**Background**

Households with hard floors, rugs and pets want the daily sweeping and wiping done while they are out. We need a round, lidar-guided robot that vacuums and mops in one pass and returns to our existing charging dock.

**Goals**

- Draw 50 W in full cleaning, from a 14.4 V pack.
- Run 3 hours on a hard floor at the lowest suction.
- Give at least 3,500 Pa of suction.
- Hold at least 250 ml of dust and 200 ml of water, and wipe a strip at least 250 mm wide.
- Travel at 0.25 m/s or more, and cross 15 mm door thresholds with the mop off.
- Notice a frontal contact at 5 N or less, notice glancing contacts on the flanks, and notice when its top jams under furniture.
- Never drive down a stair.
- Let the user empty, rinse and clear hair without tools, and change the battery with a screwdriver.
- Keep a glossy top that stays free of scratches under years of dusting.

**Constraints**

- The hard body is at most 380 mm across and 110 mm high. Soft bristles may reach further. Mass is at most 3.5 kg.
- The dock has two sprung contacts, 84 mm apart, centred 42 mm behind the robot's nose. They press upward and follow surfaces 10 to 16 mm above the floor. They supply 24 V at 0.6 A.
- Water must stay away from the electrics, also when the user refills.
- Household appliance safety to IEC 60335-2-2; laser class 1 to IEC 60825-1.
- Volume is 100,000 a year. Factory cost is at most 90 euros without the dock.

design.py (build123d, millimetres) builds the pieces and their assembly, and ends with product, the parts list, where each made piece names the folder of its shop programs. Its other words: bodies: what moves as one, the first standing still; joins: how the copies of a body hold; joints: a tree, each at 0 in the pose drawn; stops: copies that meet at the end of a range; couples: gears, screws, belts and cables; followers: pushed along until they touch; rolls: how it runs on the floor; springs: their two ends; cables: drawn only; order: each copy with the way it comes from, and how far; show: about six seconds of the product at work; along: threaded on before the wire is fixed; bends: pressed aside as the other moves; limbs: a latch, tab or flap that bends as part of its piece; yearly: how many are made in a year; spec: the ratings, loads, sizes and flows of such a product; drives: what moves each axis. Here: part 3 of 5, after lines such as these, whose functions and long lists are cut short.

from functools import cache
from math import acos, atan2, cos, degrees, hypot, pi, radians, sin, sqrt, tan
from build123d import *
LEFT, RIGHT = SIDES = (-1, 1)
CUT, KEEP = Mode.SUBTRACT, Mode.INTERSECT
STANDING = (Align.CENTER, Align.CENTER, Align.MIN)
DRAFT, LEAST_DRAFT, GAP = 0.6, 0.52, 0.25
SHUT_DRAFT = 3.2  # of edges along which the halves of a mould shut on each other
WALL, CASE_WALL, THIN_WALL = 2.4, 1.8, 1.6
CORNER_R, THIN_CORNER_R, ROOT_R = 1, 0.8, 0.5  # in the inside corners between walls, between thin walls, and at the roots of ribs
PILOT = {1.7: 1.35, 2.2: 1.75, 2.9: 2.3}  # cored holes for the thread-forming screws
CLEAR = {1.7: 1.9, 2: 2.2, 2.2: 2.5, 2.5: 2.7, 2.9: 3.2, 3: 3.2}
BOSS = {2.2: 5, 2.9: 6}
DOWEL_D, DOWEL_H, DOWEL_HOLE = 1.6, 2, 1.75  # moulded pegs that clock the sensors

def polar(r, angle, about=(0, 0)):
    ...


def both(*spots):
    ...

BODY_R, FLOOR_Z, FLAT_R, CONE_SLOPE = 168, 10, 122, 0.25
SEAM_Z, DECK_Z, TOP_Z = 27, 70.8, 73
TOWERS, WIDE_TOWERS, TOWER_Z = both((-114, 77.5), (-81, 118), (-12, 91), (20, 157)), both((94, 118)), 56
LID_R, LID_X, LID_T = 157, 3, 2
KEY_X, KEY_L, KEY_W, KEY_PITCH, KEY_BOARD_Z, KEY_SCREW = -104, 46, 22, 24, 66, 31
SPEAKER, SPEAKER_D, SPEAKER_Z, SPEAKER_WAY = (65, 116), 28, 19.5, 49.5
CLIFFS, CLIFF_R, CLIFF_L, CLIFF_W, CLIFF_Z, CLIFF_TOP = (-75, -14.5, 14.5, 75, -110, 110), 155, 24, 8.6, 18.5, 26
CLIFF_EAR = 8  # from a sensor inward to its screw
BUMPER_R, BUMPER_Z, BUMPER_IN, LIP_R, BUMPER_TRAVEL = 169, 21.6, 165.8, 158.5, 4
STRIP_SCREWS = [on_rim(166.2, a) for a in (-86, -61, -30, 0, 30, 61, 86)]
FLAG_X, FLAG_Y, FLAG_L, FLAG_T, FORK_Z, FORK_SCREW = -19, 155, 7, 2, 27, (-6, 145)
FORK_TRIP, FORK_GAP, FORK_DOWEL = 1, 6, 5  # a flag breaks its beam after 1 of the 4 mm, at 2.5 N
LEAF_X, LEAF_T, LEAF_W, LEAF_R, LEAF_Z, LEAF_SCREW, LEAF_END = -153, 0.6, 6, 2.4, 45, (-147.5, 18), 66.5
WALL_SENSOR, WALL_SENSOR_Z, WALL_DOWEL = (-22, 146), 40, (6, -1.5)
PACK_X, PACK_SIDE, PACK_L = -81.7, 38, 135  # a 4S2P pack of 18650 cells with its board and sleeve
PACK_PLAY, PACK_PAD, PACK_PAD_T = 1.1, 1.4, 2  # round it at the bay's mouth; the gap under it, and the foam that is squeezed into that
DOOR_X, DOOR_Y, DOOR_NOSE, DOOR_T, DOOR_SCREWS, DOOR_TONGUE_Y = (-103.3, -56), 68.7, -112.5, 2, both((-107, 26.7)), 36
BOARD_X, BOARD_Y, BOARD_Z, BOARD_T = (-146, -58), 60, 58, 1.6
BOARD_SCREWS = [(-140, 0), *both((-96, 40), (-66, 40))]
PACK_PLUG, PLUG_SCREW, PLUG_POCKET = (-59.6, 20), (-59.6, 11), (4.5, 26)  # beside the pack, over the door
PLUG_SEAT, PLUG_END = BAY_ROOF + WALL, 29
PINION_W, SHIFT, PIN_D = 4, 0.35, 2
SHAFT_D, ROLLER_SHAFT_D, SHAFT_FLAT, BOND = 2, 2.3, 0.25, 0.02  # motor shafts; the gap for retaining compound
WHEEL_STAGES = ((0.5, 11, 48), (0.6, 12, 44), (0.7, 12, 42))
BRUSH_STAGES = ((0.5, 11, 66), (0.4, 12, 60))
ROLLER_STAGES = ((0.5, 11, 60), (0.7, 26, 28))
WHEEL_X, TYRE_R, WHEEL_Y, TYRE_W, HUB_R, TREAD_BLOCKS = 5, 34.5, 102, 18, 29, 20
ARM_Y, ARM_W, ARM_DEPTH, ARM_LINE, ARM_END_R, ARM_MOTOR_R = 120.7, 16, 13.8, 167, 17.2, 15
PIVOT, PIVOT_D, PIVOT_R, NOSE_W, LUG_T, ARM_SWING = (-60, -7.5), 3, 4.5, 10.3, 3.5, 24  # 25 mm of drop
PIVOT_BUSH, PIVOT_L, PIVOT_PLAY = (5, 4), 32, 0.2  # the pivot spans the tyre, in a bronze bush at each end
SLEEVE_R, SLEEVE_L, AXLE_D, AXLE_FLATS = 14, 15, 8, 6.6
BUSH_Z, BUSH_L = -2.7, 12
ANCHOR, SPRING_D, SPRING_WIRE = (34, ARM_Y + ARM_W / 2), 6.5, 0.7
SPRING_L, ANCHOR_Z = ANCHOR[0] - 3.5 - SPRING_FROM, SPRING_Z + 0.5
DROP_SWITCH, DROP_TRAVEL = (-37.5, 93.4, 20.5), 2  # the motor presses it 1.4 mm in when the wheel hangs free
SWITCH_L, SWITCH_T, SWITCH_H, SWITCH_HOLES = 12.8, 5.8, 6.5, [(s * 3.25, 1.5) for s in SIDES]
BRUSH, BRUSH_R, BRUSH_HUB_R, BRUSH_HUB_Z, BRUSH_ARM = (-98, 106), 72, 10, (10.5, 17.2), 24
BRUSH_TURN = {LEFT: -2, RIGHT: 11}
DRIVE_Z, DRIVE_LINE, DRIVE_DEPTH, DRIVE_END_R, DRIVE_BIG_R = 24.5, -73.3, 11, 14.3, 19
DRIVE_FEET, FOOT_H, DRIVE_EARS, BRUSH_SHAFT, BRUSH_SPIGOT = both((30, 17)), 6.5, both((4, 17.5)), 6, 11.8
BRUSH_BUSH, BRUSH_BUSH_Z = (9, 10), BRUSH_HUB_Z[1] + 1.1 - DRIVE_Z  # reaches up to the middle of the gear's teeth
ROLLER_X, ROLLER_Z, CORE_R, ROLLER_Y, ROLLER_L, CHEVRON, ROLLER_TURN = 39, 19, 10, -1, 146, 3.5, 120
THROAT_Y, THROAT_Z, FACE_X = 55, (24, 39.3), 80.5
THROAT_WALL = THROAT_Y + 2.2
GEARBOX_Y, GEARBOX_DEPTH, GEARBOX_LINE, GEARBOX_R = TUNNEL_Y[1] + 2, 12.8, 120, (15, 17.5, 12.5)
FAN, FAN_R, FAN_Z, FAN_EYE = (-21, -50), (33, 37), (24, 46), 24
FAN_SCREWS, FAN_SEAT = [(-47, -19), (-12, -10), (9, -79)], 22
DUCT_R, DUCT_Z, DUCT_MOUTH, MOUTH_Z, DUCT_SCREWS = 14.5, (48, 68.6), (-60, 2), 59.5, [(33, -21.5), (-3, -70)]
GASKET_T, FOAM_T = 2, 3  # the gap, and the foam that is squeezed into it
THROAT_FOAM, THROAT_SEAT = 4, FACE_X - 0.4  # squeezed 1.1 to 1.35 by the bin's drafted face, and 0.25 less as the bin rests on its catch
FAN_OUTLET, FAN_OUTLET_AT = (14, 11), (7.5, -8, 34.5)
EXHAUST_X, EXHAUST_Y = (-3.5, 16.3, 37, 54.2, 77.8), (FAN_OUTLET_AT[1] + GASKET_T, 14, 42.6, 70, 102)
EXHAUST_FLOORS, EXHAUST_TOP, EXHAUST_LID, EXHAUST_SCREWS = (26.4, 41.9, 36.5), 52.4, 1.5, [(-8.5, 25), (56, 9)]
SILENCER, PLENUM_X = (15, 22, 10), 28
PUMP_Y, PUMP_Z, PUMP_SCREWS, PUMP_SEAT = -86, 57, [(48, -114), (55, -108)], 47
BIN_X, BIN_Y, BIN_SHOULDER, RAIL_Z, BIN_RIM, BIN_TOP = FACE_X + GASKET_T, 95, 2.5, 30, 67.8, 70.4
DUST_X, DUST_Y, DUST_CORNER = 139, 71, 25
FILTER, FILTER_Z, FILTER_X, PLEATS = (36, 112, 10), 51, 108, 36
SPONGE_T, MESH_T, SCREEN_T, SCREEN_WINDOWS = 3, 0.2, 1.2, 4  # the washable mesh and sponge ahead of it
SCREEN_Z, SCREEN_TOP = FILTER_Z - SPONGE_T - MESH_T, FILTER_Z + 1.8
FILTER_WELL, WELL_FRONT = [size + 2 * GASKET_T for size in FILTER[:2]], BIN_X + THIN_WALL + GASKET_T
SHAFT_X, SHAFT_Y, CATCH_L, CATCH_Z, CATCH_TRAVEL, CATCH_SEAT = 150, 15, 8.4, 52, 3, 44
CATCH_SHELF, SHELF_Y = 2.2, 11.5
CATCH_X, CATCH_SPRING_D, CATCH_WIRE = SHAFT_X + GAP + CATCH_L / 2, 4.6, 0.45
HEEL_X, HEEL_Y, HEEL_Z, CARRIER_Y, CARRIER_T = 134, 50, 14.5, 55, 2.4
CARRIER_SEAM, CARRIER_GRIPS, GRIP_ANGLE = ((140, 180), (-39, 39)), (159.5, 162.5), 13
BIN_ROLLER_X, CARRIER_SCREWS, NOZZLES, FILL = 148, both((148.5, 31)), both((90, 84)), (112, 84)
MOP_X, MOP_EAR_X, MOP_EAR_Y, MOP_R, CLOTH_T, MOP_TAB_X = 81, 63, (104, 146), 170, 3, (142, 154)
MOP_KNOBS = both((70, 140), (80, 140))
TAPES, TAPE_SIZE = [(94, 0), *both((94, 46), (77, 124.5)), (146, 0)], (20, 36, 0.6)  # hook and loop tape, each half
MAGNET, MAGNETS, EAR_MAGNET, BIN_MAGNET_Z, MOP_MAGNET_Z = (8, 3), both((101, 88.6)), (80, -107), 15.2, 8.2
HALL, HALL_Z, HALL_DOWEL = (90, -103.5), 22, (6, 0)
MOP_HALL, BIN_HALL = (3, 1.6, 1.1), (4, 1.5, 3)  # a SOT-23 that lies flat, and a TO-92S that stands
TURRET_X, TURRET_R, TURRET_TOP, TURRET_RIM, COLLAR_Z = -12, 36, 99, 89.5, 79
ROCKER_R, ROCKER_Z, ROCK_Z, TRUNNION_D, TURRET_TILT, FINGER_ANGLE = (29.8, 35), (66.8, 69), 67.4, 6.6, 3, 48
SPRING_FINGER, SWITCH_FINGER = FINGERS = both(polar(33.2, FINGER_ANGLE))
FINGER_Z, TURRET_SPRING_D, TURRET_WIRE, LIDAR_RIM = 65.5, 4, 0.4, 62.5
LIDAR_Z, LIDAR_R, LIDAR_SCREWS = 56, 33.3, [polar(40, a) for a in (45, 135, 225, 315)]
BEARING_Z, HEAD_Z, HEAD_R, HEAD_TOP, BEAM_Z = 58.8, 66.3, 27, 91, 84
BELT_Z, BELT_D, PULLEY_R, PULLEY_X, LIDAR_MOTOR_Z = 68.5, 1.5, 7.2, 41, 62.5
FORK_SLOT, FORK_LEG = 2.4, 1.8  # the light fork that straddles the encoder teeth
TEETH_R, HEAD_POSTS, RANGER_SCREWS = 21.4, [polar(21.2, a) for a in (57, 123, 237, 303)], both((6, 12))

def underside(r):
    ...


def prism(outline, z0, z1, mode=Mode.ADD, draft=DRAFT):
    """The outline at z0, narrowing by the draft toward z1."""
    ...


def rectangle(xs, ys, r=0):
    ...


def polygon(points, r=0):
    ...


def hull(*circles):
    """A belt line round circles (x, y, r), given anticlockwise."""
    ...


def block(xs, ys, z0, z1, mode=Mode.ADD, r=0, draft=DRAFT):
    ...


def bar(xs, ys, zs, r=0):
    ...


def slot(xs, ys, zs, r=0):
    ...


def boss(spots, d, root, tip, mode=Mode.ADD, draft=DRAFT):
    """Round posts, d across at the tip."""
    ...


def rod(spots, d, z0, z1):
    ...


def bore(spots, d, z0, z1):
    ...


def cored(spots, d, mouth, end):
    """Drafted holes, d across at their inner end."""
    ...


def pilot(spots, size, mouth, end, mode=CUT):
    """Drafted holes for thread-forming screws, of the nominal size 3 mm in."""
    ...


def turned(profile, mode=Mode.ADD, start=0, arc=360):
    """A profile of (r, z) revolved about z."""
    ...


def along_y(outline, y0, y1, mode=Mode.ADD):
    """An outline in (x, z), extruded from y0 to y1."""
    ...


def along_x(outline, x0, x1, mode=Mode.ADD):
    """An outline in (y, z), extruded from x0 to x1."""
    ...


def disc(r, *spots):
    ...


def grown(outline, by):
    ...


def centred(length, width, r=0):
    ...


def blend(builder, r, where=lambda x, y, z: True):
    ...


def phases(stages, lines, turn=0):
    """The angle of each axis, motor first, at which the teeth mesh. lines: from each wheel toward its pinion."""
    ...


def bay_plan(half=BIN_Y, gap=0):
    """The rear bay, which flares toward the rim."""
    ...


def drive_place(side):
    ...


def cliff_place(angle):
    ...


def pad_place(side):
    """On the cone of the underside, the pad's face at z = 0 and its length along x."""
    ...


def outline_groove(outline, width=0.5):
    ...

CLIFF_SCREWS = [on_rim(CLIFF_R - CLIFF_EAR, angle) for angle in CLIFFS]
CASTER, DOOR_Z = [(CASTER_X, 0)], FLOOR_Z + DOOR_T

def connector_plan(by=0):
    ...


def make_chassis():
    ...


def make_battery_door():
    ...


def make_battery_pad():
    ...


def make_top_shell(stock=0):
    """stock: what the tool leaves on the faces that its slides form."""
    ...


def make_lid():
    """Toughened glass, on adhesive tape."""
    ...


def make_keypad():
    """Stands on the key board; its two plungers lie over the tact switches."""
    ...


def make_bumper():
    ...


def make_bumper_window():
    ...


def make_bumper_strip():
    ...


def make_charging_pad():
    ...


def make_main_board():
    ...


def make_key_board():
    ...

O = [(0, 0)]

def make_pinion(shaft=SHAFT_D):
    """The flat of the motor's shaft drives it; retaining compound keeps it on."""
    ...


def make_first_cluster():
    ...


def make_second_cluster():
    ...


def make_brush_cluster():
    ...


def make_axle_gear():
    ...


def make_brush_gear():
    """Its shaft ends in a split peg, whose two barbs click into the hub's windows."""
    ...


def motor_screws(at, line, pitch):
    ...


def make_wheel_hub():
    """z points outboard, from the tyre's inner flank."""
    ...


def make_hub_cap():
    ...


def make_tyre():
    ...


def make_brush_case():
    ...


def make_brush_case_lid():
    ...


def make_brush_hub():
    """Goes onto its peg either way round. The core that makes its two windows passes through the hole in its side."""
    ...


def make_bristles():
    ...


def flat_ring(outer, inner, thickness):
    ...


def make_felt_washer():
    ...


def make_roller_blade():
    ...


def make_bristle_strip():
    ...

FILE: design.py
# Air duct and gaskets

def duct_plan(inset=0, end=FACE_X):
    (x, y), r = FAN, DUCT_R - inset
    with BuildSketch() as s:
        add(polygon([(x, y - r), (25, y - r), (FACE_X - 8, DUCT_MOUTH[0] + inset), (end, DUCT_MOUTH[0] + inset), (end, DUCT_MOUTH[1] - inset),
                     (FACE_X - 8, DUCT_MOUTH[1] - inset), (25, y + r), (x, y + r)]))
        add(disc(r, FAN))
    return s.sketch


def duct_side(inset=0):
    return polygon([(-60, DUCT_Z[0] + inset), (52, DUCT_Z[0] + inset), (FACE_X - 4, MOUTH_Z + inset), (90, MOUTH_Z + inset), (90, 80), (-60, 80)])


def duct_room(inset, end):
    with BuildPart() as p:
        prism(duct_plan(inset, end), DUCT_Z[1], DUCT_Z[0] - 1)
        along_y(duct_side(inset), -100, 100, KEEP)
    return p.part


def make_duct():
    with BuildPart() as p:
        add(duct_room(0, FACE_X + 1))
        slot((FACE_X, 90), (-100, 0), (0, 80))
        for x, y in DUCT_SCREWS:
            prism(hull((x, y, 3.2), (x, FAN[1], 3.2)), DUCT_Z[0], DUCT_Z[0] + CASE_WALL, draft=0)
        add(duct_room(CASE_WALL, FACE_X + 5), mode=CUT)
        blend(p, THIN_CORNER_R, lambda x, y, z: z == DUCT_Z[0] + CASE_WALL and x < 50 and duct_plan(1).face().is_inside((x, y)))
        bore([FAN], FAN_EYE, DUCT_Z[0], DUCT_Z[0] + 3)
        bore(DUCT_SCREWS, CLEAR[2.2], DUCT_Z[0], DUCT_Z[0] + 3)
    return p.part


def make_duct_lid():
    with BuildPart() as p:
        prism(duct_plan(CASE_WALL + 0.2, FACE_X - 6), DUCT_Z[1] - 1, DUCT_Z[1], draft=0)
        prism(duct_plan(CASE_WALL + 1.4, FACE_X), DUCT_Z[1] - 1, DUCT_Z[1], CUT, 0)
        prism(duct_plan(), DUCT_Z[1], BIN_TOP, draft=0)
    return p.part


def exhaust_plan(inset=0, end=EXHAUST_Y[4]):
    (x0, x1, x2, x3, x4), (y0, y1, y2, y3, _), i = EXHAUST_X, EXHAUST_Y, inset
    with BuildSketch() as s:
        add(polygon([(x0 + i, y0 + i), (x1 - i, y0 + i), (x1 - i, y1 + i), (x4 - i, y1 + i), (x4 - i, end), (x3 + i, end),
                     (x3 + i, y3 - i), (x2 + i, y3 - i), (x2 + i, y2 - i), (x0 + i, y2 - i)]))
        fillet([s.vertices().sort_by_distance(bend)[0] for bend in ((x1, y1), (x2, y2), (x3, y3))], THIN_CORNER_R + i)
    return s.sketch


def exhaust_room(inset, end):
    """Deep at the fan; its floor climbs over the tunnel and the throat, and falls again beyond them."""
    (low, high, last), foot = (z + inset for z in EXHAUST_FLOORS), 15.6 - inset / 2
    with BuildPart() as p:
        prism(exhaust_plan(inset, end), EXHAUST_TOP, low)
        along_y(polygon([(foot, low), (27 - inset / 2, high), (48 + inset / 2, high), (54 + inset / 2, last),
                         (90, last), (90, 0), (foot, 0)]), -20, 120, CUT)
        along_x(polygon([(0, 0), (0, high), (THROAT_WALL + 1 + inset / 2, high), (THROAT_WALL + 8 + inset / 2, last - 1), (THROAT_WALL + 8, 0)]), ROLLER_X, 90, CUT)
    return p.part


def make_exhaust_duct():
    (x, y, z), (wide, high), seat = FAN_OUTLET_AT, FAN_OUTLET, EXHAUST_TOP - THIN_WALL
    with BuildPart() as p:
        add(exhaust_room(0, EXHAUST_Y[4]))
        for ear, root in zip(EXHAUST_SCREWS, ((EXHAUST_X[0], EXHAUST_SCREWS[0][1]), (EXHAUST_SCREWS[1][0], EXHAUST_Y[1]))):
            prism(hull((*ear, 3.2), (*root, 3.2)), seat, EXHAUST_TOP, draft=0)
        add(exhaust_room(THIN_WALL, EXHAUST_Y[4] + 5), mode=CUT)
        blend(p, THIN_CORNER_R, lambda x, y, z: z < seat)
        along_y(Pos(x - 0.2, z) * centred(wide - 0.4, high, 1), y, y + 5, CUT)
        bore(EXHAUST_SCREWS, CLEAR[2.2], seat, EXHAUST_TOP)
    return p.part


def make_exhaust_lid():
    with BuildPart() as p:
        prism(grown(exhaust_plan(THIN_WALL + 1, EXHAUST_Y[4] - 2.8), THIN_CORNER_R), EXHAUST_TOP - 0.8, EXHAUST_TOP, draft=0)
        prism(exhaust_plan(THIN_WALL + 1.4), EXHAUST_TOP - 0.8, EXHAUST_TOP, CUT, 0)
        prism(exhaust_plan(), EXHAUST_TOP, EXHAUST_TOP + EXHAUST_LID, draft=0)
    return p.part


def frame_plan(width, height, web=3):
    with BuildSketch() as s:
        RectangleRounded(width + 2 * web, height + 2 * web, 2)
        RectangleRounded(width, height, 0.8, mode=CUT)
    return s.sketch


THROAT_GASKET = (2 * THROAT_Y, THROAT_Z[1] - THROAT_Z[0])
OUTLET_GASKET = (DUCT_MOUTH[1] - DUCT_MOUTH[0] - 2 * CASE_WALL, 6)
OUTLET_Z = BIN_TOP - 3 - OUTLET_GASKET[1] / 2


def gasket(outline, thickness=FOAM_T):
    with BuildPart() as p:
        extrude(outline, thickness)
    return p.part


def make_throat_gasket():
    return gasket(frame_plan(*THROAT_GASKET, THROAT_FOAM), THROAT_FOAM)


def make_outlet_gasket():
    return gasket(frame_plan(*OUTLET_GASKET))


def make_fan_gasket():
    return flat_ring(FAN_EYE + 7, FAN_EYE, FOAM_T)


def make_filter_gasket():
    return gasket(frame_plan(*FILTER[:2]), 5)


def make_inlet_flap():
    """Glued along its top; the air lifts it, and it keeps the dust in when the bin is carried."""
    return gasket(rectangle((-THROAT_Y - 2, THROAT_Y + 2), (-THROAT_GASKET[1] - 2, 4), 1), 0.5)


def make_exhaust_gasket():
    return gasket(frame_plan(*FAN_OUTLET))


def make_exhaust_foam():
    """Lines the duct's first bend, where the fan's jet strikes it."""
    return gasket(centred(*SILENCER[:2], 1), SILENCER[2])


def make_filter_screen():
    """Slips over the filter's frame, and holds the mesh and the sponge under it."""
    length, width, _ = FILTER
    pitch, low, top = (width - 2) / SCREEN_WINDOWS, SCREEN_Z - SCREEN_T, SCREEN_TOP
    with BuildPart() as p:
        prism(centred(length + 2 * SCREEN_T, width + 2 * SCREEN_T, 2), top, low)
        prism(centred(length - 0.05, width - 0.05, 1), top, SCREEN_Z, CUT)
        with GridLocations(0, pitch, 1, SCREEN_WINDOWS):
            prism(centred(length - 4, pitch - 2, 1), low, SCREEN_Z, CUT, 0)
    return p.part


def screen_sheet(thickness):
    return gasket(centred(FILTER[0] - 0.6, FILTER[1] - 0.6, 1), thickness)


def make_filter_mesh():
    return screen_sheet(MESH_T)


def make_filter_sponge():
    return screen_sheet(SPONGE_T)


# Bin and tank: the dust chamber lies in front, the water round it

def dust_plan(by=0, front=BIN_X - 5):
    with BuildSketch() as s:
        add(rectangle((front, DUST_X + by), (-DUST_Y - by, DUST_Y + by)))
        fillet(s.vertices().group_by(Axis.X)[-1], DUST_CORNER + by)
    return s.sketch


@cache
def bin_body(inset=0):
    """The bin as a solid, inset from its skin."""
    edge, top = BODY_R - 0.5 - inset, BIN_RIM + inset
    corner = (edge, underside(edge) + inset)
    with BuildPart() as p:
        prism(bay_plan(BIN_Y + BIN_SHOULDER, -inset), top, RAIL_Z + inset, draft=LEAST_DRAFT)
        prism(bay_plan(BIN_Y + 0.35, -inset), top, 5, draft=LEAST_DRAFT)
        with BuildPart(mode=KEEP):
            with BuildSketch(Plane.XZ) as section:
                add(polygon([(0, FLOOR_Z + inset), (FLAT_R, FLOOR_Z + inset), corner, (edge + 0.5, top), (0, top)]))
                if inset:
                    fillet(section.vertices().sort_by_distance(corner)[0], inset)
            revolve(axis=Axis.Z)
            block((HEEL_X - inset - 1, 180), (-HEEL_Y + inset, HEEL_Y - inset), 30, HEEL_Z + inset)
            turned([(0, 0), (edge - 0.25, 0), corner, (edge + 0.5, top), (0, top)], KEEP)
        slot((HEEL_X - inset, 180), (-CARRIER_Y - 3 - inset, CARRIER_Y + 3 + inset), (0, HEEL_Z + inset))
    return p.part


OUTLET_NOTCH = (1.4 - FILTER_WELL[1] / 2, DUCT_MOUTH[1] - CASE_WALL - 0.4), OUTLET_Z - OUTLET_GASKET[1] / 2
THUMB_NOTCH = (-SHELF_Y - 0.3, SHELF_Y + 0.3), CATCH_Z - CATCH_TRAVEL


def rim_notch(ys, sill):
    """Seen along x; it widens from its sill to the bin's rim."""
    lean = (TOP_Z - sill) * tan(radians(SHUT_DRAFT))
    return polygon([(ys[0], sill), (ys[1], sill), (ys[1] + lean, TOP_Z), (ys[0] - lean, TOP_Z)])


def make_bin():
    w = THIN_WALL
    with BuildPart() as p:
        prism(dust_plan(w + 0.6), FLOOR_Z, BIN_RIM, draft=LEAST_DRAFT)
        prism(dust_plan(0.3), BIN_RIM, FLOOR_Z, CUT, LEAST_DRAFT)
        block((SHAFT_X - w - 0.5, 180), (-SHAFT_Y - w - 0.5, SHAFT_Y + w + 0.5), FLOOR_Z, BIN_RIM, r=w + THIN_CORNER_R, draft=LEAST_DRAFT)  # dry shaft for the catch
        block((SHAFT_X, 180), (-SHAFT_Y, SHAFT_Y), BIN_RIM, FLOOR_Z, CUT, draft=LEAST_DRAFT)
        add(bin_body(w / 2), mode=KEEP)
        add(bin_body() - bin_body(w))
        on_step = lambda x, y, z: RAIL_Z <= z <= RAIL_Z + w or x > HEEL_X - 2 and z < HEEL_Z + w or abs(abs(y) - HEEL_Y) < 2.5
        blend(p, THIN_CORNER_R, lambda *middle: not on_step(*middle))
        with BuildPart():
            for s in SIDES:
                block((SHAFT_X + CATCH_L + 0.1, SHAFT_X + CATCH_L + 2.4), (s * (SHAFT_Y - 3.5), s * (SHAFT_Y + 1)), FLOOR_Z, BIN_RIM, draft=LEAST_DRAFT)
            block((CATCH_X - 1, CATCH_X + 1), (-SHAFT_Y - 0.5, SHAFT_Y + 0.5), FLOOR_Z, CATCH_SEAT, draft=LEAST_DRAFT)
            boss([(CATCH_X, 0)], 4.4, FLOOR_Z, CATCH_SEAT, draft=LEAST_DRAFT)
            boss([(CATCH_X, 0)], 3, CATCH_SEAT, BIN_RIM - 2.3 - CATCH_TRAVEL)
            block((BIN_ROLLER_X - 6.4, BIN_ROLLER_X + 6.4), (-9, 9), FLOOR_Z, HEEL_Z + 6.2)
            boss(CARRIER_SCREWS, BOSS[2.2], FLOOR_Z, HEEL_Z + 8)
            boss(NOZZLES, 8, FLOOR_Z, FLOOR_Z + 3)
            boss(MAGNETS, MAGNET[0] + 3, FLOOR_Z, BIN_MAGNET_Z + MAGNET[1])
            add(bin_body(w / 2), mode=KEEP)
        blend(p, ROOT_R, lambda x, y, z: x > SHAFT_X and SHAFT_Y - 1 < abs(y) < SHAFT_Y and z > HEEL_Z + 5)
        block((BIN_ROLLER_X - 4.6, BIN_ROLLER_X + 4.6), (-3.4, 3.4), HEEL_Z, HEEL_Z + 4.6, CUT)
        along_y(disc(PIN_D / 2 + 0.05, (BIN_ROLLER_X, HEEL_Z)), -7.2, 7.2, CUT)
        bore(CARRIER_SCREWS, PILOT[2.2], HEEL_Z, HEEL_Z + 6.4)
        bore(NOZZLES, 4, FLOOR_Z - 1, FLOOR_Z + 3)
        bore(MAGNETS, MAGNET[0] + 0.15, BIN_MAGNET_Z, BIN_MAGNET_Z + MAGNET[1])
        along_x(rectangle((-THROAT_Y, THROAT_Y), THROAT_Z, 1), BIN_X - 1, BIN_X + 3, CUT)
        along_x(disc(3.5, (PUMP_Y, PUMP_Z)), BIN_X - 1, BIN_X + 3, CUT)
        along_x(rim_notch(*OUTLET_NOTCH), BIN_X - 1, BIN_X + 3, CUT)
        along_x(rim_notch(*THUMB_NOTCH), BODY_R - 4, 180, CUT)
    return p.part


LID_SEAT, LEDGE, NAIL_Y = BIN_TOP - 1.4, 2, 8
SPIGOT = LEDGE + GASKET_T
HOOK_X, HOOK_Y, HOOK_Z, HOOK_BARB = (FILTER_X - 4, FILTER_X + 4), DUST_Y - SPIGOT, 59.2, 0.8  # a snap on each side of the lid


def on_both_sides(outline, xs):
    """An outline in (y, z), given for the right side."""
    for s in SIDES:
        along_x(polygon([(s * y, z) for y, z in outline]), *xs)


def make_tank_cover():
    with BuildPart() as p:
        prism(bay_plan(BIN_Y + BIN_SHOULDER) & disc(BODY_R), BIN_RIM, BIN_TOP, draft=0)
        prism(dust_plan(THIN_WALL + 1.6, BIN_X + 4) - dust_plan(THIN_WALL + 0.4), BIN_RIM - 1, BIN_RIM, draft=0)  # tongue that locates it for welding
        prism(dust_plan(-LEDGE, BIN_X + THIN_WALL), BIN_RIM, BIN_TOP, CUT, 0)
        prism(dust_plan(0.5, BIN_X + THIN_WALL), LID_SEAT, BIN_TOP, CUT, 0)
        slot((DUST_X - 1, DUST_X + 6), (-2 * NAIL_Y, 2 * NAIL_Y), (LID_SEAT, BIN_TOP), 1)  # a fingernail lifts the lid here, and its gate's scar stands free
        bore([FILL], 13, BIN_RIM - 1, BIN_TOP)
        prism(plug_plan(0.3), LID_SEAT, BIN_TOP, CUT, 0)
        slot((CATCH_X - 2.15, CATCH_X + 2.3), (-8.3, 8.3), (BIN_RIM, BIN_TOP))
        y, foot = DUST_Y - LEDGE, HOOK_Y + GAP  # keepers for the lid's hooks
        with BuildPart():
            on_both_sides([(y, BIN_RIM), (y + 1.5, BIN_RIM), (y + 1.3, HOOK_Z), (foot, HOOK_Z), (foot, HOOK_Z + 0.7), (y - 0.1, HOOK_Z + 2.6)], HOOK_X)
            block(HOOK_X, (-BIN_Y, BIN_Y), BIN_TOP, HOOK_Z, KEEP, draft=SHUT_DRAFT)
    return p.part


def plug_plan(by=0):
    return hull((*FILL, 8.5 + by), (FILL[0] - 16, FILL[1], 5 + by))


def plug_stem():
    """Squeezed 0.3 a side in its hole; the bead buttons under the cover."""
    with BuildPart() as p:
        turned([(0, LID_SEAT), (6.8, LID_SEAT), (6.8, BIN_RIM - 0.1), (7.2, BIN_RIM - 0.6), (6.2, BIN_RIM - 3), (0, BIN_RIM - 3)])
    return p.part


def make_fill_plug():
    with BuildPart() as p:
        prism(plug_plan(), LID_SEAT, BIN_TOP, draft=0)
        with Locations(FILL):
            add(plug_stem())
        cored([FILL], 9.5, BIN_RIM - 3, LID_SEAT - 0.4)
    return p.part


def well_plan(by=0, r=0):
    length, width = FILTER_WELL
    return rectangle((FILTER_X - length / 2 - by, FILTER_X + length / 2 + by), (-width / 2 - by, width / 2 + by), r)


def make_bin_lid():
    """Closes the dust chamber. The filter is pushed up into its well, whose front bears on the inner outlet gasket"""
    low, (left, right), half = FILTER_Z + 2, DUCT_MOUTH, OUTLET_GASKET[1] / 2
    with BuildPart() as p:
        prism(dust_plan(0.3, BIN_X + THIN_WALL + 0.2), LID_SEAT, BIN_TOP, draft=0)
        prism(dust_plan(-SPIGOT, WELL_FRONT) - dust_plan(-SPIGOT - THIN_WALL, WELL_FRONT + THIN_WALL), LID_SEAT - FOAM_T, LID_SEAT, draft=0)
        prism(well_plan(1.9, 2), LID_SEAT, low)
        block((WELL_FRONT, WELL_FRONT + 2.2), (left - 2, left + 4), LID_SEAT, low)
        prism(well_plan(0.15, 2), low, LID_SEAT, CUT)
        blend(p, THIN_CORNER_R, lambda x, y, z: z == round(LID_SEAT, 2) and (well_plan(1).face().is_inside((x, y)) or y == 0 and FILTER_X < x < DUST_X - SPIGOT - 3))
        for s in SIDES:  # the air presses the filter's frame against these ribs
            block((FILTER_X - 12, FILTER_X + 12), (s * (FILTER[1] / 2 - 1.5), s * FILTER[1] / 2), LID_SEAT, FILTER_Z + FILTER[2])
        y, z, root = HOOK_Y, HOOK_Z + 0.2, LID_SEAT - FOAM_T  # hooks with a ramp each way
        on_both_sides([(y - THIN_WALL, root), (y, root), (y, z), (y + HOOK_BARB, z - HOOK_BARB), (y + HOOK_BARB, z - HOOK_BARB - 0.3),
                       (y - 0.1, z - 3), (y - THIN_WALL + 0.2, z - 3)], HOOK_X)
        slot((BIN_X, WELL_FRONT), (left - 1.5, right + 1.5), (LID_SEAT, BIN_TOP))
        slot((BIN_X, WELL_FRONT + 3), (1 - FILTER[1] / 2, right - CASE_WALL), (OUTLET_Z - half, OUTLET_Z + half))
        along_y(polygon([(WELL_FRONT, low), (WELL_FRONT + 1, low), (WELL_FRONT, low + 2)]), -DUST_Y, DUST_Y, CUT)  # lead-in
        along_y(polygon([(DUST_X - 0.8, LID_SEAT), (DUST_X + 0.4, LID_SEAT), (DUST_X + 0.4, LID_SEAT + 0.9)]), -NAIL_Y, NAIL_Y, CUT)
    return p.part


def make_lid_gasket():
    """Runs round the lid's spigot, from one side of the inner outlet gasket to the other"""
    ends = [sum(DUCT_MOUTH) / 2 + s * (OUTLET_GASKET[0] / 2 + FOAM_T) for s in SIDES]
    with BuildSketch() as s:
        add(dust_plan(FOAM_T - SPIGOT, WELL_FRONT - FOAM_T))
        add([dust_plan(-SPIGOT, WELL_FRONT), rectangle((0, FILTER_X), ends)], mode=CUT)
    return gasket(s.sketch)


def make_catch():
    """About its spring, its underside at z = 0. The thumb presses the shelf down."""
    top, half = BIN_RIM - CATCH_Z, CATCH_L / 2
    roof = top - CASE_WALL
    with BuildPart() as p:
        block((-half, half), (-SHAFT_Y + 0.4, SHAFT_Y - 0.4), 0, top, r=1)
        prism(rectangle((0, 20), (-SHELF_Y, SHELF_Y)) & disc(BODY_R - 0.3, (-CATCH_X, 0)), 0, CATCH_SHELF, draft=0)
        along_y(polygon([(-2, top), (2, top), (2, TOP_Z - CATCH_Z - 0.3), (1, TOP_Z - CATCH_Z - 0.3), (-2, BIN_TOP - CATCH_Z)]), -8, 8)
        blend(p, THIN_CORNER_R, lambda x, y, z: z == CATCH_SHELF)
        block((-half + THIN_WALL, half - THIN_WALL), (-SHAFT_Y + 2, SHAFT_Y - 2), 0, roof, CUT, THIN_CORNER_R)
        blend(p, THIN_CORNER_R / 2, lambda x, y, z: z == round(roof, 2))  # clear of the spring's end
    return p.part


def make_roller_carrier():
    """Its side edges are the rails that the mop plate's tabs catch on."""
    low = HEEL_Z - CARRIER_T
    with BuildPart() as p:
        prism(rectangle((HEEL_X + 2, 180), (-CARRIER_Y, CARRIER_Y), 3) & disc(BODY_R - 2), low, HEEL_Z, draft=0)
        slot((BIN_ROLLER_X - 4.5, BIN_ROLLER_X + 4.5), (-3.4, 3.4), (low, HEEL_Z), 1)
        along_y(disc(PIN_D / 2 + 0.05, (BIN_ROLLER_X, HEEL_Z)), -7.2, 7.2, CUT)
        bore(CARRIER_SCREWS, 4.6, low, HEEL_Z - 1.1)
        bore(CARRIER_SCREWS, CLEAR[2.2], low, HEEL_Z)
        prism(outline_groove(rectangle(*CARRIER_SEAM, 3)) & disc(BODY_R - 4), low, low + 0.3, CUT, 0)
        for r in CARRIER_GRIPS:
            turned([(r - 0.7, low), (r + 0.7, low), (r + 0.4, low + 0.5), (r - 0.4, low + 0.5)], CUT, -GRIP_ANGLE / 2, GRIP_ANGLE)
    return p.part


def make_bin_roller():
    return flat_ring(8, PIN_D + 0.2, 6)


def mop_plan(inset=0):
    inner, outer = MOP_EAR_Y
    half = [(MOP_X + inset, inner - 8 + inset), (MOP_EAR_X + inset, inner + inset), (MOP_EAR_X + inset, outer - inset),
            (100, outer + 4 - inset), (200, outer + 4 - inset)]
    with BuildSketch() as s:
        add(polygon([*half, *[(x, -y) for x, y in half[::-1]]]))
        Circle(MOP_R - inset, mode=KEEP)
        fillet(s.vertices(), 6 - inset)
    return s.sketch


def make_mop_plate():
    low, top, (length, width, _) = CLOTH_T, CLOTH_T + 2, TAPE_SIZE
    with BuildPart() as p:
        prism(mop_plan(0.5), low, low + 4.5)
        prism(mop_plan(2.2), top, low + 5, CUT, 0)
        blend(p, THIN_CORNER_R, lambda x, y, z: z == top)
        for y in (-62, -20, 20, 62):  # ribs up to the bin
            block((MOP_X + 6, 100), (y - 0.7, y + 0.7), top, FLOOR_Z)
        for y in (-42, -14, 14, 42):
            block((HEEL_X + 6, 156), (y - 0.7, y + 0.7), top, HEEL_Z - CARRIER_T)
        block((HEEL_X + 0.15, HEEL_X + 1.85), (-20, 20), top, HEEL_Z - 0.2)  # takes the drag, ahead of the carrier
        blend(p, ROOT_R)
        boss(MOP_KNOBS, 5, top, FLOOR_Z + 1)
        cored(MOP_KNOBS, 2.4, FLOOR_Z + 1, top)
        boss(NOZZLES, 10, top, FLOOR_Z - 0.1)
        cored(NOZZLES, 7.2, FLOOR_Z, top)
        bore(NOZZLES, 3, low, top)
        along_y(polygon([(MOP_X, low), (MOP_X + 2, low), (MOP_X, low + 2)]), 10 - MOP_EAR_Y[0], MOP_EAR_Y[0] - 10, CUT)  # rides up a rug's edge
        for s in SIDES:  # tabs with a ramp each way
            y = CARRIER_Y + 0.15
            slot(MOP_TAB_X, (s * (y - 2), s * (y + 0.15)), (low, top))
            hook = [(y + 0.15, top), (y + 1.7, top), (y + 1.3, HEEL_Z + 2.6), (y + 0.2, HEEL_Z + 2.6),
                    (y - 0.9, HEEL_Z + 1.1), (y - 0.9, HEEL_Z + 0.8), (y, HEEL_Z - 0.1)]
            with BuildPart():
                along_x(polygon([(s * a, b) for a, b in hook]), *MOP_TAB_X)
                block(MOP_TAB_X, (0, s * MOP_R), top, HEEL_Z + 3, KEEP, draft=SHUT_DRAFT)
        for x, y in TAPES:
            bar((x - length / 2 - 2, x + length / 2 + 2), (y - width / 2 - 2, y + width / 2 + 2), (top, top + 1), 2)
            slot((x - length / 2 - 0.2, x + length / 2 + 0.2), (y - width / 2 - 0.2, y + width / 2 + 0.2), (low, low + 2 * TAPE_SIZE[2]))
        boss([*MAGNETS, EAR_MAGNET], MAGNET[0] + 3, top, MOP_MAGNET_Z + MAGNET[1])
        bore([*MAGNETS, EAR_MAGNET], MAGNET[0] + 0.15, MOP_MAGNET_Z, MOP_MAGNET_Z + MAGNET[1])
        bore([*MAGNETS, EAR_MAGNET], MAGNET[0] - 1, top + 1, MOP_MAGNET_Z)
    return p.part


def make_mop_cloth():
    return gasket(mop_plan(), CLOTH_T)


# Lidar

def lidar_outline(inset=0):
    return hull((0, 0, LIDAR_R - inset), (PULLEY_X, 0, 17.6 - inset))


LIDAR_MOTOR_SCREWS = motor_screws((PULLEY_X, 0), 0, 16)
TURRET_SWITCH, TURRET_SWITCH_Z = Pos(*SWITCH_FINGER) * Rot(0, 0, FINGER_ANGLE + 90), FINGER_Z - SWITCH_H - DROP_TRAVEL


def make_lidar_base():
    floor, motor = LIDAR_Z + CASE_WALL, [(PULLEY_X, 0)]
    with BuildPart() as p:
        prism(lidar_outline(), LIDAR_Z, LIDAR_RIM)
        rod(LIDAR_SCREWS, BOSS[2.2] + 2, LIDAR_Z, floor)
        for spot in LIDAR_SCREWS:
            prism(hull((*spot, 3), (0, 0, 3)), LIDAR_Z, floor, draft=0)
        prism(lidar_outline(CASE_WALL), HEAD_Z, floor, CUT)
        boss(O, 35.6, floor, BEARING_Z + 7)
        boss(motor, 28, floor, LIDAR_MOTOR_Z + THIN_WALL)
        blend(p, THIN_CORNER_R, lambda x, y, z: z == floor and lidar_outline(1).face().is_inside((x, y)))
        for s in SIDES:  # saddles for the cap's rocker
            block((-5, 5), (s * (LIDAR_R - 2.2), s * (LIDAR_R + 1)), LIDAR_Z, ROCKER_Z[0] - 0.5)
        along_y(disc(TRUNNION_D / 2 + 0.1, (0, ROCK_Z)), -40, 40, CUT)
        boss([SPRING_FINGER], TURRET_SPRING_D + 3, LIDAR_Z, LIDAR_RIM)
        cored([SPRING_FINGER], TURRET_SPRING_D + 0.4, LIDAR_RIM, floor)
        prism(TURRET_SWITCH * centred(SWITCH_L + 2.2, SWITCH_T + 2.2, 1), LIDAR_Z, floor + 1, draft=0)
        prism(TURRET_SWITCH * centred(SWITCH_L + 0.3, SWITCH_T + 0.3), LIDAR_RIM, TURRET_SWITCH_Z, CUT)
        cored(O, 32.15, HEAD_Z, BEARING_Z)  # the shielded 6804 bearing, 20 x 32 x 7, is bonded in
        bore(O, 28, floor, BEARING_Z)
        for k in range(15):  # encoder teeth; the narrow one marks zero
            half = TEETH_R * tan(radians(6 if k else 3))
            prism(Rot(0, 0, 180 + 24 * k) * rectangle((TEETH_R - 0.7, TEETH_R + 0.7), (-half, half)), floor, HEAD_Z - 2)
        cored(motor, 24.8, LIDAR_Z, LIDAR_MOTOR_Z)
        bore(motor, 6.4, LIDAR_MOTOR_Z, HEAD_Z)
        bore(LIDAR_MOTOR_SCREWS, CLEAR[2], LIDAR_MOTOR_Z, HEAD_Z)
        bore(LIDAR_SCREWS, CLEAR[2.2], LIDAR_Z, floor)
        bore(O, 6, LIDAR_Z, floor)
    return p.part


def make_lidar_head():
    """Its spigot is bonded into the 6804 bearing; the belt runs above its flange."""
    floor = HEAD_Z + 1.4
    with BuildPart() as p:
        turned([(8.4, BEARING_Z), (9.6, BEARING_Z), (9.89, BEARING_Z + 0.4), (9.95, BEARING_Z + 7), (11.6, BEARING_Z + 7),
                (11.6, HEAD_Z), (HEAD_R + 1.6, HEAD_Z), (HEAD_R + 1.6, floor),
                (HEAD_R, floor), (HEAD_R, BELT_Z + 1), (HEAD_R - 0.1, 77), (HEAD_R - 1.6, 77), (HEAD_R - 1.7, floor), (8.5, floor)])
        blend(p, THIN_CORNER_R, lambda x, y, z: z == round(floor, 2) and hypot(x, y) < HEAD_R - 1)
        boss(HEAD_POSTS, 4.4, floor, HEAD_TOP, draft=LEAST_DRAFT)
        boss(RANGER_SCREWS, BOSS[2.2], floor, 74)
        blend(p, ROOT_R, lambda x, y, z: z == round(floor, 2) and hypot(x, y) < HEAD_R - 1)
        pilot(HEAD_POSTS, 2.2, HEAD_TOP, HEAD_TOP - 18)
        pilot(RANGER_SCREWS, 2.2, 74, floor)
        slot([TEETH_R + s * (FORK_SLOT / 2 + FORK_LEG + 0.25) for s in SIDES], (-2.75, 2.75), (HEAD_Z, floor))
    return p.part


EYES = [(-9, 7), (7, 11)]  # laser and lens: y, diameter


def make_lidar_cover():
    with BuildPart() as p:
        turned([(0, HEAD_TOP), (HEAD_R - 0.1, HEAD_TOP), (HEAD_R + 0.2, BELT_Z + 0.9), (HEAD_R + 1.8, BELT_Z + 0.9),
                (HEAD_R + 1.5, HEAD_TOP + 0.6), (HEAD_R + 0.5, HEAD_TOP + THIN_WALL), (0, HEAD_TOP + THIN_WALL)])
        blend(p, THIN_CORNER_R)
        bore(HEAD_POSTS, CLEAR[2.2], HEAD_TOP, HEAD_TOP + 2)
        for y, d in EYES:
            along_x(disc(d / 2, (y, BEAM_Z)), -40, -15, CUT)
    return p.part


def make_lidar_pulley():
    """Pressed onto the knurl of the motor's shaft."""
    r, h = PULLEY_R, BELT_D / 2
    with BuildPart() as p:
        turned([(0.97, -1.9), (r + 1.3, -1.9), (r + 1.3, -1.1), (r, -h + 0.2), (r, h - 0.2), (r + 1.3, 1.1), (r + 1.3, 1.9), (0.97, 1.9)])
        turned([(2.6, 1.9), (2.7, -0.5), (r - 1.7, -0.5), (r - 1.6, 1.9)], CUT)
    return p.part

# Bought parts, to their catalogue sizes

def make_belt():
    with BuildPart() as p:
        path = hull((0, 0, HEAD_R + BELT_D / 2), (PULLEY_X, 0, PULLEY_R + BELT_D / 2)).wire()
        with BuildSketch(Plane(path @ 0, z_dir=path % 0)):
            Circle(BELT_D / 2)
        sweep(path=path)
    return p.part


def screw(d, length, head, high):
    """A pan head with a cross recess; the shank points down."""
    with BuildPart() as p:
        turned([(0, -length), (0.3 * d, -length), (d / 2, 0.2 * d - length), (d / 2, 0), (head / 2, 0),
                (head / 2, 0.55 * high), (0.33 * head, high), (0, high)])
        for size in ((0.55 * head, 0.12 * head), (0.12 * head, 0.55 * head)):
            with Locations((0, 0, high)):
                Box(*size, high, mode=CUT)
    return p.part


def tapping(d, length):
    with BuildPart() as p:
        add(screw(d, length, round(1.9 * d, 1), 0.83 * d))
        turned([(0.1 * d, -length), (d, -length), (d, 0.8 * d - length), (d / 2, 0.8 * d - length)], CUT)
    return p.part


def dowel(d, length):
    with BuildPart() as p:
        turned([(0, 0), (d / 2 - 0.2, 0), (d / 2, 0.2), (d / 2, length - 0.2), (d / 2 - 0.2, length), (0, length)])
    return p.part


def make_e_clip():
    with BuildPart() as p:
        add(flat_ring(7, 3.2, 0.6))
        prism(polygon([(0, -1.3), (5, -2), (5, 2), (0, 1.3)]), 0, 0.6, CUT, 0)
    return p.part


# Brushed motors: can diameter and length, boss, screw pitch and size, shaft diameter and length ahead of the face
MOTORS = {"Wheel motor": (24.4, 30.8, 6.2, 17, 3, SHAFT_D, 6.2), "Brush motor": (24.4, 18.4, 6.2, 16, 2, SHAFT_D, 6.2),
          "Roller motor": (27.7, 38, 10, 16, 2.5, ROLLER_SHAFT_D, 11.6), "Lidar motor": (24.4, 12.4, 6.2, 16, 2, SHAFT_D, 7.9)}


def motor_can(name):
    """The face at z = 0, the shaft toward +z."""
    d, length, nose, pitch, thread, shaft, _ = MOTORS[name]
    with BuildPart() as p:
        turned([(0, -length), (d / 2 - 0.6, -length), (d / 2, 0.6 - length), (d / 2, -0.8), (d / 2 - 0.8, 0), (nose / 2, 0), (nose / 2, 1.5), (0, 1.5)])
        if name == "Wheel motor":  # the Hall sensors' board
            block((-9, 9), (-11, 11), -length - 1.6, -length, r=2)
        bore(O, d - 6, 2.5 - length, -4)
        bore(O, shaft + 0.08, -length - 2, 2)
        bore(motor_screws((0, 0), 0, pitch), thread, -3.5, 0)
    return p.part


def motor_rotor(name):
    d, length, *_, shaft, end = MOTORS[name]
    with BuildPart() as p:
        rod(O, shaft, -length, end)
        if name != "Lidar motor":
            slot((shaft / 2 - SHAFT_FLAT, shaft), (-shaft, shaft), (end - PINION_W, end))
        rod(O, d - 6.6, 2.7 - length, -4.2)
        if name == "Wheel motor":  # the encoder's magnet
            rod(O, shaft, -length - 3, -length)
            rod(O, 13, -length - 4.4, -length - 2.2)
    return p.part


def volute(inset=0):
    """Grows from the tongue round to the outlet, which points to +y."""
    small, large = (r - inset for r in FAN_R)
    wall = [polar(small + (large - small) * k / 10, 60 + 30 * k) for k in range(11)]
    with BuildSketch() as s:
        with BuildLine():
            Spline(*wall)
            Polyline(wall[-1], (large, 42 + inset), (20 + inset, 42 + inset), (20 + inset, 29), wall[0])
        make_face()
    return s.sketch


FAN_EARS = [(x - FAN[0], y - FAN[1]) for x, y in FAN_SCREWS]
FAN_POST = (DUCT_SCREWS[1][0] - FAN[0], DUCT_SCREWS[1][1] - FAN[1])


def make_fan_housing():
    low, top = FAN_Z
    with BuildPart() as p:
        prism(volute(), low, top, draft=0)
        rod(O, 34, 15, low)
        for ear in FAN_EARS:
            prism(hull((*ear, 3.5), (0, 0, 3.5)), FAN_SEAT, low + 0.5, draft=0)
        prism(volute(1.5), low + 5, top - 6, CUT, 0)
        bore(O, FAN_EYE, low + 6, top)
        bore(O, 29, 17, low + 6)
        bore(O, 3.06, 15.5, 17)
        bore(FAN_EARS, CLEAR[2.9], FAN_SEAT, low + 1)
        rod([FAN_POST], BOSS[2.2], top, DUCT_Z[0])
        bore([FAN_POST], PILOT[2.2], top - 4, DUCT_Z[0])
    return p.part


def make_fan_rotor():
    low = FAN_Z[0] + 6
    with BuildPart() as p:
        rod(O, 3, 15.6, 18)
        rod(O, 28, 17.3, low)
        rod(O, 60, low, low + 1.2)
        with PolarLocations(0, 9):
            prism(polygon([(12, -0.5), (22, -7), (24, -17), (25, -16.5), (23, -6.4), (12.4, 0.5)]), low + 1.2, low + 7.2, draft=0)
        turned([(FAN_EYE / 2, low + 7.2), (30, low + 7.2), (30, low + 8.4), (FAN_EYE / 2, low + 8.4)])
    return p.part


def make_battery():
    r = PACK_SIDE / 4
    with BuildPart() as p:
        along_y(rectangle((-2 * r, 2 * r), (0, 4 * r), r), -PACK_L / 2, PACK_L / 2)
        for z in (0, 4 * r):  # the sleeve sinks in between the cells
            along_y(polygon([(-r, z), (r, z), (0, abs(z - 1.5))]), -PACK_L / 2, PACK_L / 2, CUT)
    return p.part


def make_battery_connector():
    """A flanged socket that hangs through the bay's roof, with the pack's plug in it."""
    (x, y), (_, screw_y) = PACK_PLUG, PLUG_SCREW
    with BuildPart() as p:
        prism(connector_plan(), PLUG_END + 8, PLUG_SEAT + 3.2, draft=0)
        prism(connector_plan(-0.4), PLUG_END, PLUG_END + 8, draft=0)
        bar((x - 2.6, x + 2.6), (screw_y - 3, y), (PLUG_SEAT, PLUG_SEAT + THIN_WALL), 0.5)
        bore([PLUG_SCREW], CLEAR[2.2], PLUG_SEAT, PLUG_SEAT + THIN_WALL)
    return p.part


def make_pump():
    """Lies along x; its spout plugs into the tank's valve."""
    with BuildPart() as p:
        along_x(disc(8, (PUMP_Y, PUMP_Z)), 38, 58)
        along_x(disc(10, (PUMP_Y, PUMP_Z)), 58, BIN_X - 4)
        along_x(disc(1.75, (PUMP_Y, PUMP_Z)), BIN_X - 4, BIN_X + 1.5)
        add(Solid.make_cone(1.75, 1.1, 1.5, Plane((BIN_X + 1.5, PUMP_Y, PUMP_Z), z_dir=(1, 0, 0))))
        along_x(disc(0.7, (PUMP_Y, PUMP_Z)), BIN_X - 10, BIN_X + 3, CUT)
        block((44.5, 58.5), (-118, PUMP_Y + 4), PUMP_SEAT, PUMP_SEAT + 2.6, r=2)
        bore(PUMP_SCREWS, CLEAR[2.9], PUMP_SEAT, PUMP_SEAT + 3)
    return p.part


def valve(flange, d, hole, wall, length):
    """A silicone duckbill that buttons into a wall between its flange, under z = 0, and a bead."""
    with BuildPart() as p:
        turned([(hole / 2, -1), (flange / 2, -1), (flange / 2, 0), (d / 2, 0), (d / 2, wall), (d / 2 + 0.3, wall + 0.3),
                (1.2, length), (0.5, length), (hole / 2, wall + 1.5)])
    return p.part


def make_speaker():
    with BuildPart() as p:
        turned([(0, 1.5), (SPEAKER_D / 2 - 2, 0.3), (SPEAKER_D / 2 - 2, 0), (SPEAKER_D / 2, 0), (SPEAKER_D / 2, 2.5), (8, 3.5), (8, 6), (0, 6)])
    return p.part


def make_cliff_sensor():
    with BuildPart() as p:
        block((-CLIFF_W / 2 + 0.15, CLIFF_W / 2 - 0.15), (-CLIFF_L / 2 + 0.15, CLIFF_L / 2 - 0.15), CLIFF_Z - 0.3, CLIFF_TOP, r=1, draft=0)
        block((-CLIFF_W / 2 + 0.5, CLIFF_W / 2 + 1), (-CLIFF_L / 2 - 1, CLIFF_L / 2 + 1), CLIFF_TOP, CLIFF_TOP + 2.5, r=1)
        block((0, CLIFF_EAR + 2.4), (-2.4, 2.4), CLIFF_TOP, CLIFF_TOP + 2.5, r=1)
        bore([(CLIFF_EAR, 0)], CLEAR[1.7], CLIFF_TOP, CLIFF_TOP + 2.5)
        for s in SIDES:  # emitter and receiver, with a wall between them
            slot((-CLIFF_W / 2 + 1, CLIFF_W / 2 - 1), (s * 0.6, s * (CLIFF_L / 2 - 1)), (CLIFF_Z - 1, CLIFF_Z + 0.2), 0.5)
    return p.part


def make_bumper_switch():
    """A slotted light barrier about its screw; the slot lies toward +y. Either way up."""
    y, beam = FLAG_Y - FORK_SCREW[1], FLAG_X + FLAG_L + FORK_TRIP - FORK_SCREW[0]
    with BuildPart() as p:
        block((beam - 2, 3), (y - FORK_GAP / 2 - 2.5, y + FORK_GAP / 2 + 2.5), 0, 5, draft=0)
        block((-3, 3), (-3, y), 0, 5, r=1, draft=0)
        slot((beam - 3, beam + 3.5), (y - FORK_GAP / 2, y + FORK_GAP / 2), (0, 5))
        bore(O, CLEAR[2.2], 0, 5)
        bore([(0, FORK_DOWEL)], DOWEL_HOLE, 0, 5)
    return p.part


def make_bay_sensor():
    """Two Hall switches on a board, about its screw: one lies over the magnet on the mop's ear, one stands and faces the bin's."""
    with BuildPart() as p:
        block((-14, 15), (-3.5, 3.5), 0, BOARD_T, r=1)
        for magnet, y, size in ((EAR_MAGNET, -1.5, MOP_HALL), (MAGNETS[0], 2.5, BIN_HALL)):
            with Locations((magnet[0] - HALL[0], y, BOARD_T)):
                Box(*size, align=STANDING)
        bore(O, CLEAR[2.2], 0, BOARD_T)
        bore([HALL_DOWEL], DOWEL_HOLE, 0, BOARD_T)
    return p.part


def make_magnet():
    with BuildPart() as p:
        rod(O, MAGNET[0], 0, MAGNET[1])
    return p.part


def make_drop_switch():
    """A subminiature microswitch, standing on z = 0."""
    with BuildPart() as p:
        prism(centred(SWITCH_L, SWITCH_T, 0.5), 0, SWITCH_H, draft=0)
        slot((-2, 2), (-1.2, 1.2), (4.6 - DROP_TRAVEL, 5.6))
        slot((-1.5, 1.5), (-0.8, 0.8), (5, SWITCH_H))
        along_y(disc(1, *SWITCH_HOLES), -SWITCH_T, SWITCH_T, CUT)
    return p.part


def make_drop_plunger():
    with BuildPart() as p:
        bar((-1.4, 1.4), (-0.7, 0.7), (5.6, SWITCH_H + DROP_TRAVEL))
        bar((-1.9, 1.9), (-1.1, 1.1), (4.6, 5.6))
    return p.part


def make_dock_receiver():
    x, y = LEAF_SCREW
    with BuildPart() as p:
        block((x - 8, x + 3), (-y - 4, y + 4), 0, 2, r=2)
        block((x - 8, x), (-y + 4, y - 4), 2, 10, r=1, draft=0)
        along_x(disc(2.5, *[(s * 7, 6) for s in SIDES]), x - 10, x - 8)
        bore(both(LEAF_SCREW), CLEAR[2.2], 0, 2)
    return p.part


def make_wall_sensor():
    with BuildPart() as p:
        block((-20, WALL_DOWEL[0] + 2.2), (-3.5, 9), 0, 2, r=2)
        bore([WALL_DOWEL], DOWEL_HOLE, 0, 2)
        block((-20, -3.5), (0, 9), 2, 11, r=1, draft=0)
        along_y(disc(2.2, (-16, 7), (-8, 7)), 9, 10)
        bore(O, CLEAR[2.2], 0, 2)
    return p.part


def make_ranger():
    """Laser, lens, line sensor and board; its light fork reaches down over the encoder teeth."""
    with BuildPart() as p:
        block((-14, 10), (-15, 15), 74, 76, r=2)
        block((-14, 1), (-13, 13.5), 76, 90, r=1, draft=0)
        for y, d in EYES:
            along_x(disc(d / 2 - 1, (y, BEAM_Z)), -21.5, -14)
        legs = [TEETH_R + s * (FORK_SLOT / 2 + FORK_LEG) for s in SIDES]
        block((9, legs[1]), (-2.5, 2.5), 74, 76)
        bar(legs, (-2.5, 2.5), (HEAD_Z - 5, 74))
        slot([TEETH_R + s * FORK_SLOT / 2 for s in SIDES], (-3, 3), (0, HEAD_Z - 1.5))
        bore(RANGER_SCREWS, CLEAR[2.2], 74, 76)
    return p.part


def make_base_coil():
    with BuildPart() as p:
        turned([(1, LIDAR_Z), (2.95, LIDAR_Z), (2.95, LIDAR_Z + CASE_WALL), (5.8, LIDAR_Z + CASE_WALL), (5.8, HEAD_Z - 1), (1, HEAD_Z - 1)])
    return p.part


def make_head_coil():
    with BuildPart() as p:
        turned([(6.3, BEARING_Z + 1), (8.36, BEARING_Z + 1), (8.44, HEAD_Z + 1.4), (10, HEAD_Z + 1.4), (10, HEAD_Z + 2.4), (6.3, HEAD_Z + 2.4)])
    return p.part


def make_filter():
    length, width, height = FILTER
    with BuildPart() as p:
        block((-length / 2, length / 2), (-width / 2, width / 2), 0, height, r=1, draft=0)
        slot((-length / 2 + 1.5, length / 2 - 1.5), (-width / 2 + 1.5, width / 2 - 1.5), (0, height))
        fold = [(k * (width - 2) / (2 * PLEATS) - width / 2 + 1, 0.2 + (height - 1.8) * (k % 2)) for k in range(2 * PLEATS + 1)]
        along_x(polygon([*fold, *[(y, z + 1.4) for y, z in fold[::-1]]]), -length / 2 + 1, length / 2 - 1)
    return p.part


def tube(outer, wire, length):
    """A coil spring, as fitted."""
    return flat_ring(outer, outer - 2 * wire, length)


# Places

OVER = Rot(180, 0, 0)


def across(side, x, y, z, turn=0):
    """On an axis across the robot: z points outboard, and the turn is anticlockwise seen from the left."""
    return Plane((x, side * y, z), x_dir=(1, 0, 0), z_dir=(0, side, 0)).location * Rot(0, 0, -side * turn)


def in_arm(side, spot=(0, 0), z=0, turn=0):
    return across(side, WHEEL_X + spot[0], ARM_Y + z, TYRE_R + spot[1], turn)


def in_gearbox(spot=(0, 0), z=0, turn=0):
    return across(RIGHT, ROLLER_X + spot[0], GEARBOX_Y + z, ROLLER_Z + spot[1], turn)


def in_drive(side, spot=(0, 0), z=0, turn=0):
    return drive_place(side) * Pos(*spot, z) * Rot(0, 0, turn)


def at_drop_switch(side):
    return Pos(DROP_SWITCH[0], side * DROP_SWITCH[1], DROP_SWITCH[2])


def on_wheel(side, z=0):
    return across(side, WHEEL_X, WHEEL_Y + z, TYRE_R)


def on_brush(side, arm=0):
    return Pos(BRUSH[0], side * BRUSH[1]) * Rot(0, 0, BRUSH_TURN[side] + 120 * arm)


def on_roller(row=0):
    return Pos(ROLLER_X, ROLLER_Y, ROLLER_Z) * Rot(0, ROLLER_TURN + 60 * row, 0)


def facing_back(x, y, z):
    return Plane.YZ.offset(x).location * Pos(y, z)


WHEEL_PHASE = phases(WHEEL_STAGES, [ARM_LINE] * 3)
BRUSH_PHASE = {s: phases(BRUSH_STAGES, [180, 0], BRUSH_TURN[s] - s * DRIVE_LINE) for s in SIDES}
ROLLER_PHASE = phases(ROLLER_STAGES, [GEARBOX_LINE] * 2, -ROLLER_TURN)
TURRET, DRIVE_TOP, GEARBOX_TOP = Pos(TURRET_X, 0), DRIVE_DEPTH + THIN_WALL, GEARBOX_DEPTH + CASE_WALL
CATCH_SPRING_L, TURRET_SPRING_L = BIN_RIM - 1.8 - CATCH_SEAT, ROCKER_Z[0] - LIDAR_Z - CASE_WALL
TURRET_SPRING_AT, AT_TURRET_SWITCH = TURRET * Pos(*SPRING_FINGER, LIDAR_Z + CASE_WALL), TURRET * TURRET_SWITCH * Pos(0, 0, TURRET_SWITCH_Z)
FLAP_X = BIN_X + THIN_WALL + (BIN_RIM + THIN_WALL - THROAT_Z[1]) * tan(radians(LEAST_DRAFT))

if __name__ == "__main__":
    st17x6, st17x9, st22x6, st22x9, st22x22, st29x9 = (tapping(*size) for size in ((1.7, 6), (1.7, 9.5), (2.2, 6.5), (2.2, 9.5), (2.2, 22), (2.9, 9.5)))
    m2x4, m25x5, m3x5 = screw(2, 4, 4, 1.6), screw(2.5, 5, 5, 2.1), screw(3, 5, 5.6, 2.4)
    pinion, first_cluster, second_cluster, axle_gear = make_pinion(), make_first_cluster(), make_second_cluster(), make_axle_gear()
    wheel_motor, wheel_rotor, brush_motor, brush_rotor = motor_can("Wheel motor"), motor_rotor("Wheel motor"), motor_can("Brush motor"), motor_rotor("Brush motor")
    wheel_hub, hub_cap, tyre, bush = make_wheel_hub(), make_hub_cap(), make_tyre(), flat_ring(AXLE_D + 2, AXLE_D, BUSH_L)
    long_pin, pivot_pin, pivot_bush = dowel(PIN_D, 14), dowel(PIVOT_D, PIVOT_L), flat_ring(PIVOT_BUSH[0], PIVOT_D + 0.04, PIVOT_BUSH[1])
    brush_bush, magnet, st17x5 = flat_ring(BRUSH_BUSH[0], BRUSH_SHAFT, BRUSH_BUSH[1]), make_magnet(), tapping(1.7, 5)
    arm_spring, washer, drop_switch, drop_plunger = tube(SPRING_D, SPRING_WIRE, SPRING_L), flat_ring(7, 3.2, 0.5), make_drop_switch(), make_drop_plunger()
    brush_case, brush_lid, brush_cluster, brush_gear, brush_pin = make_brush_case(), make_brush_case_lid(), make_brush_cluster(), make_brush_gear(), dowel(PIN_D, 16)
    brush_hub, bristles, felt, blade, strip = make_brush_hub(), make_bristles(), make_felt_washer(), make_roller_blade(), make_bristle_strip()
    pad, cliff_sensor, bumper_switch, nozzle = make_charging_pad(), make_cliff_sensor(), make_bumper_switch(), valve(7, 4.4, 1.6, 3, 6)
    outlet_gasket, tape = make_outlet_gasket(), gasket(centred(*TAPE_SIZE[:2]), TAPE_SIZE[2])
    assembly = Compound(children=[
        make_chassis(),  # Chassis-1
        make_top_shell(),  # Top shell-1
        *[Pos(*spot, TOWER_Z - 2) * OVER * st29x9 for spot in TOWERS + WIDE_TOWERS],  # Shell screw
        Pos(LID_X, 0, TOP_Z) * make_lid(),  # Glass lid-1
        Pos(KEY_X, 0, KEY_BOARD_Z + BOARD_T) * make_keypad(),  # Keypad-1
        Pos(KEY_X, 0, KEY_BOARD_Z) * make_key_board(),  # Key board-1
        *[Pos(KEY_X + s * KEY_SCREW, 0, KEY_BOARD_Z) * OVER * st17x5 for s in SIDES],  # Key board screw
        Pos(0, 0, BOARD_Z) * make_main_board(),  # Main board-1
        *[Pos(*spot, BOARD_Z + BOARD_T) * st22x6 for spot in BOARD_SCREWS],  # Board screw
        Pos(PACK_X, 0, DOOR_Z + PACK_PAD) * make_battery(),  # Battery pack-1
        Pos(PACK_X, 0, DOOR_Z) * make_battery_pad(),  # Battery pad-1
        make_battery_connector(),  # Battery connector-1
        Pos(*PLUG_SCREW, PLUG_SEAT + THIN_WALL) * st22x6,  # Connector screw-1
        make_battery_door(),  # Battery door-1
        *[Pos(*spot, DOOR_Z + 0.8) * OVER * st29x9 for spot in DOOR_SCREWS],  # Door screw
        *[pad_place(s) * pad for s in SIDES],  # Charging pad
        *[cliff_place(angle) * cliff_sensor for angle in CLIFFS],  # Cliff sensor
        *[Pos(*spot, CLIFF_TOP + 2.5) * st17x6 for spot in CLIFF_SCREWS],  # Cliff screw
        Pos(*SPEAKER, SPEAKER_Z) * make_speaker(),  # Speaker-1
        Pos(*WALL_SENSOR, WALL_SENSOR_Z) * make_wall_sensor(),  # Wall sensor-1
        Pos(*WALL_SENSOR, WALL_SENSOR_Z + 2) * st22x6,  # Wall sensor screw-1
        Pos(0, 0, LEAF_Z + LEAF_T) * make_dock_receiver(),  # Dock receiver-1
        Pos(*HALL, HALL_Z) * make_bay_sensor(),  # Bay sensor-1
        Pos(*HALL, HALL_Z + BOARD_T) * st22x6,  # Bay sensor screw-1

        make_bumper(),  # Bumper-1
        make_bumper_window(),  # Bumper window-1
        make_bumper_strip(),  # Bumper strip-1
        *[Pos(*spot, BUMPER_Z - 1.1) * OVER * st17x6 for spot in STRIP_SCREWS],  # Strip screw
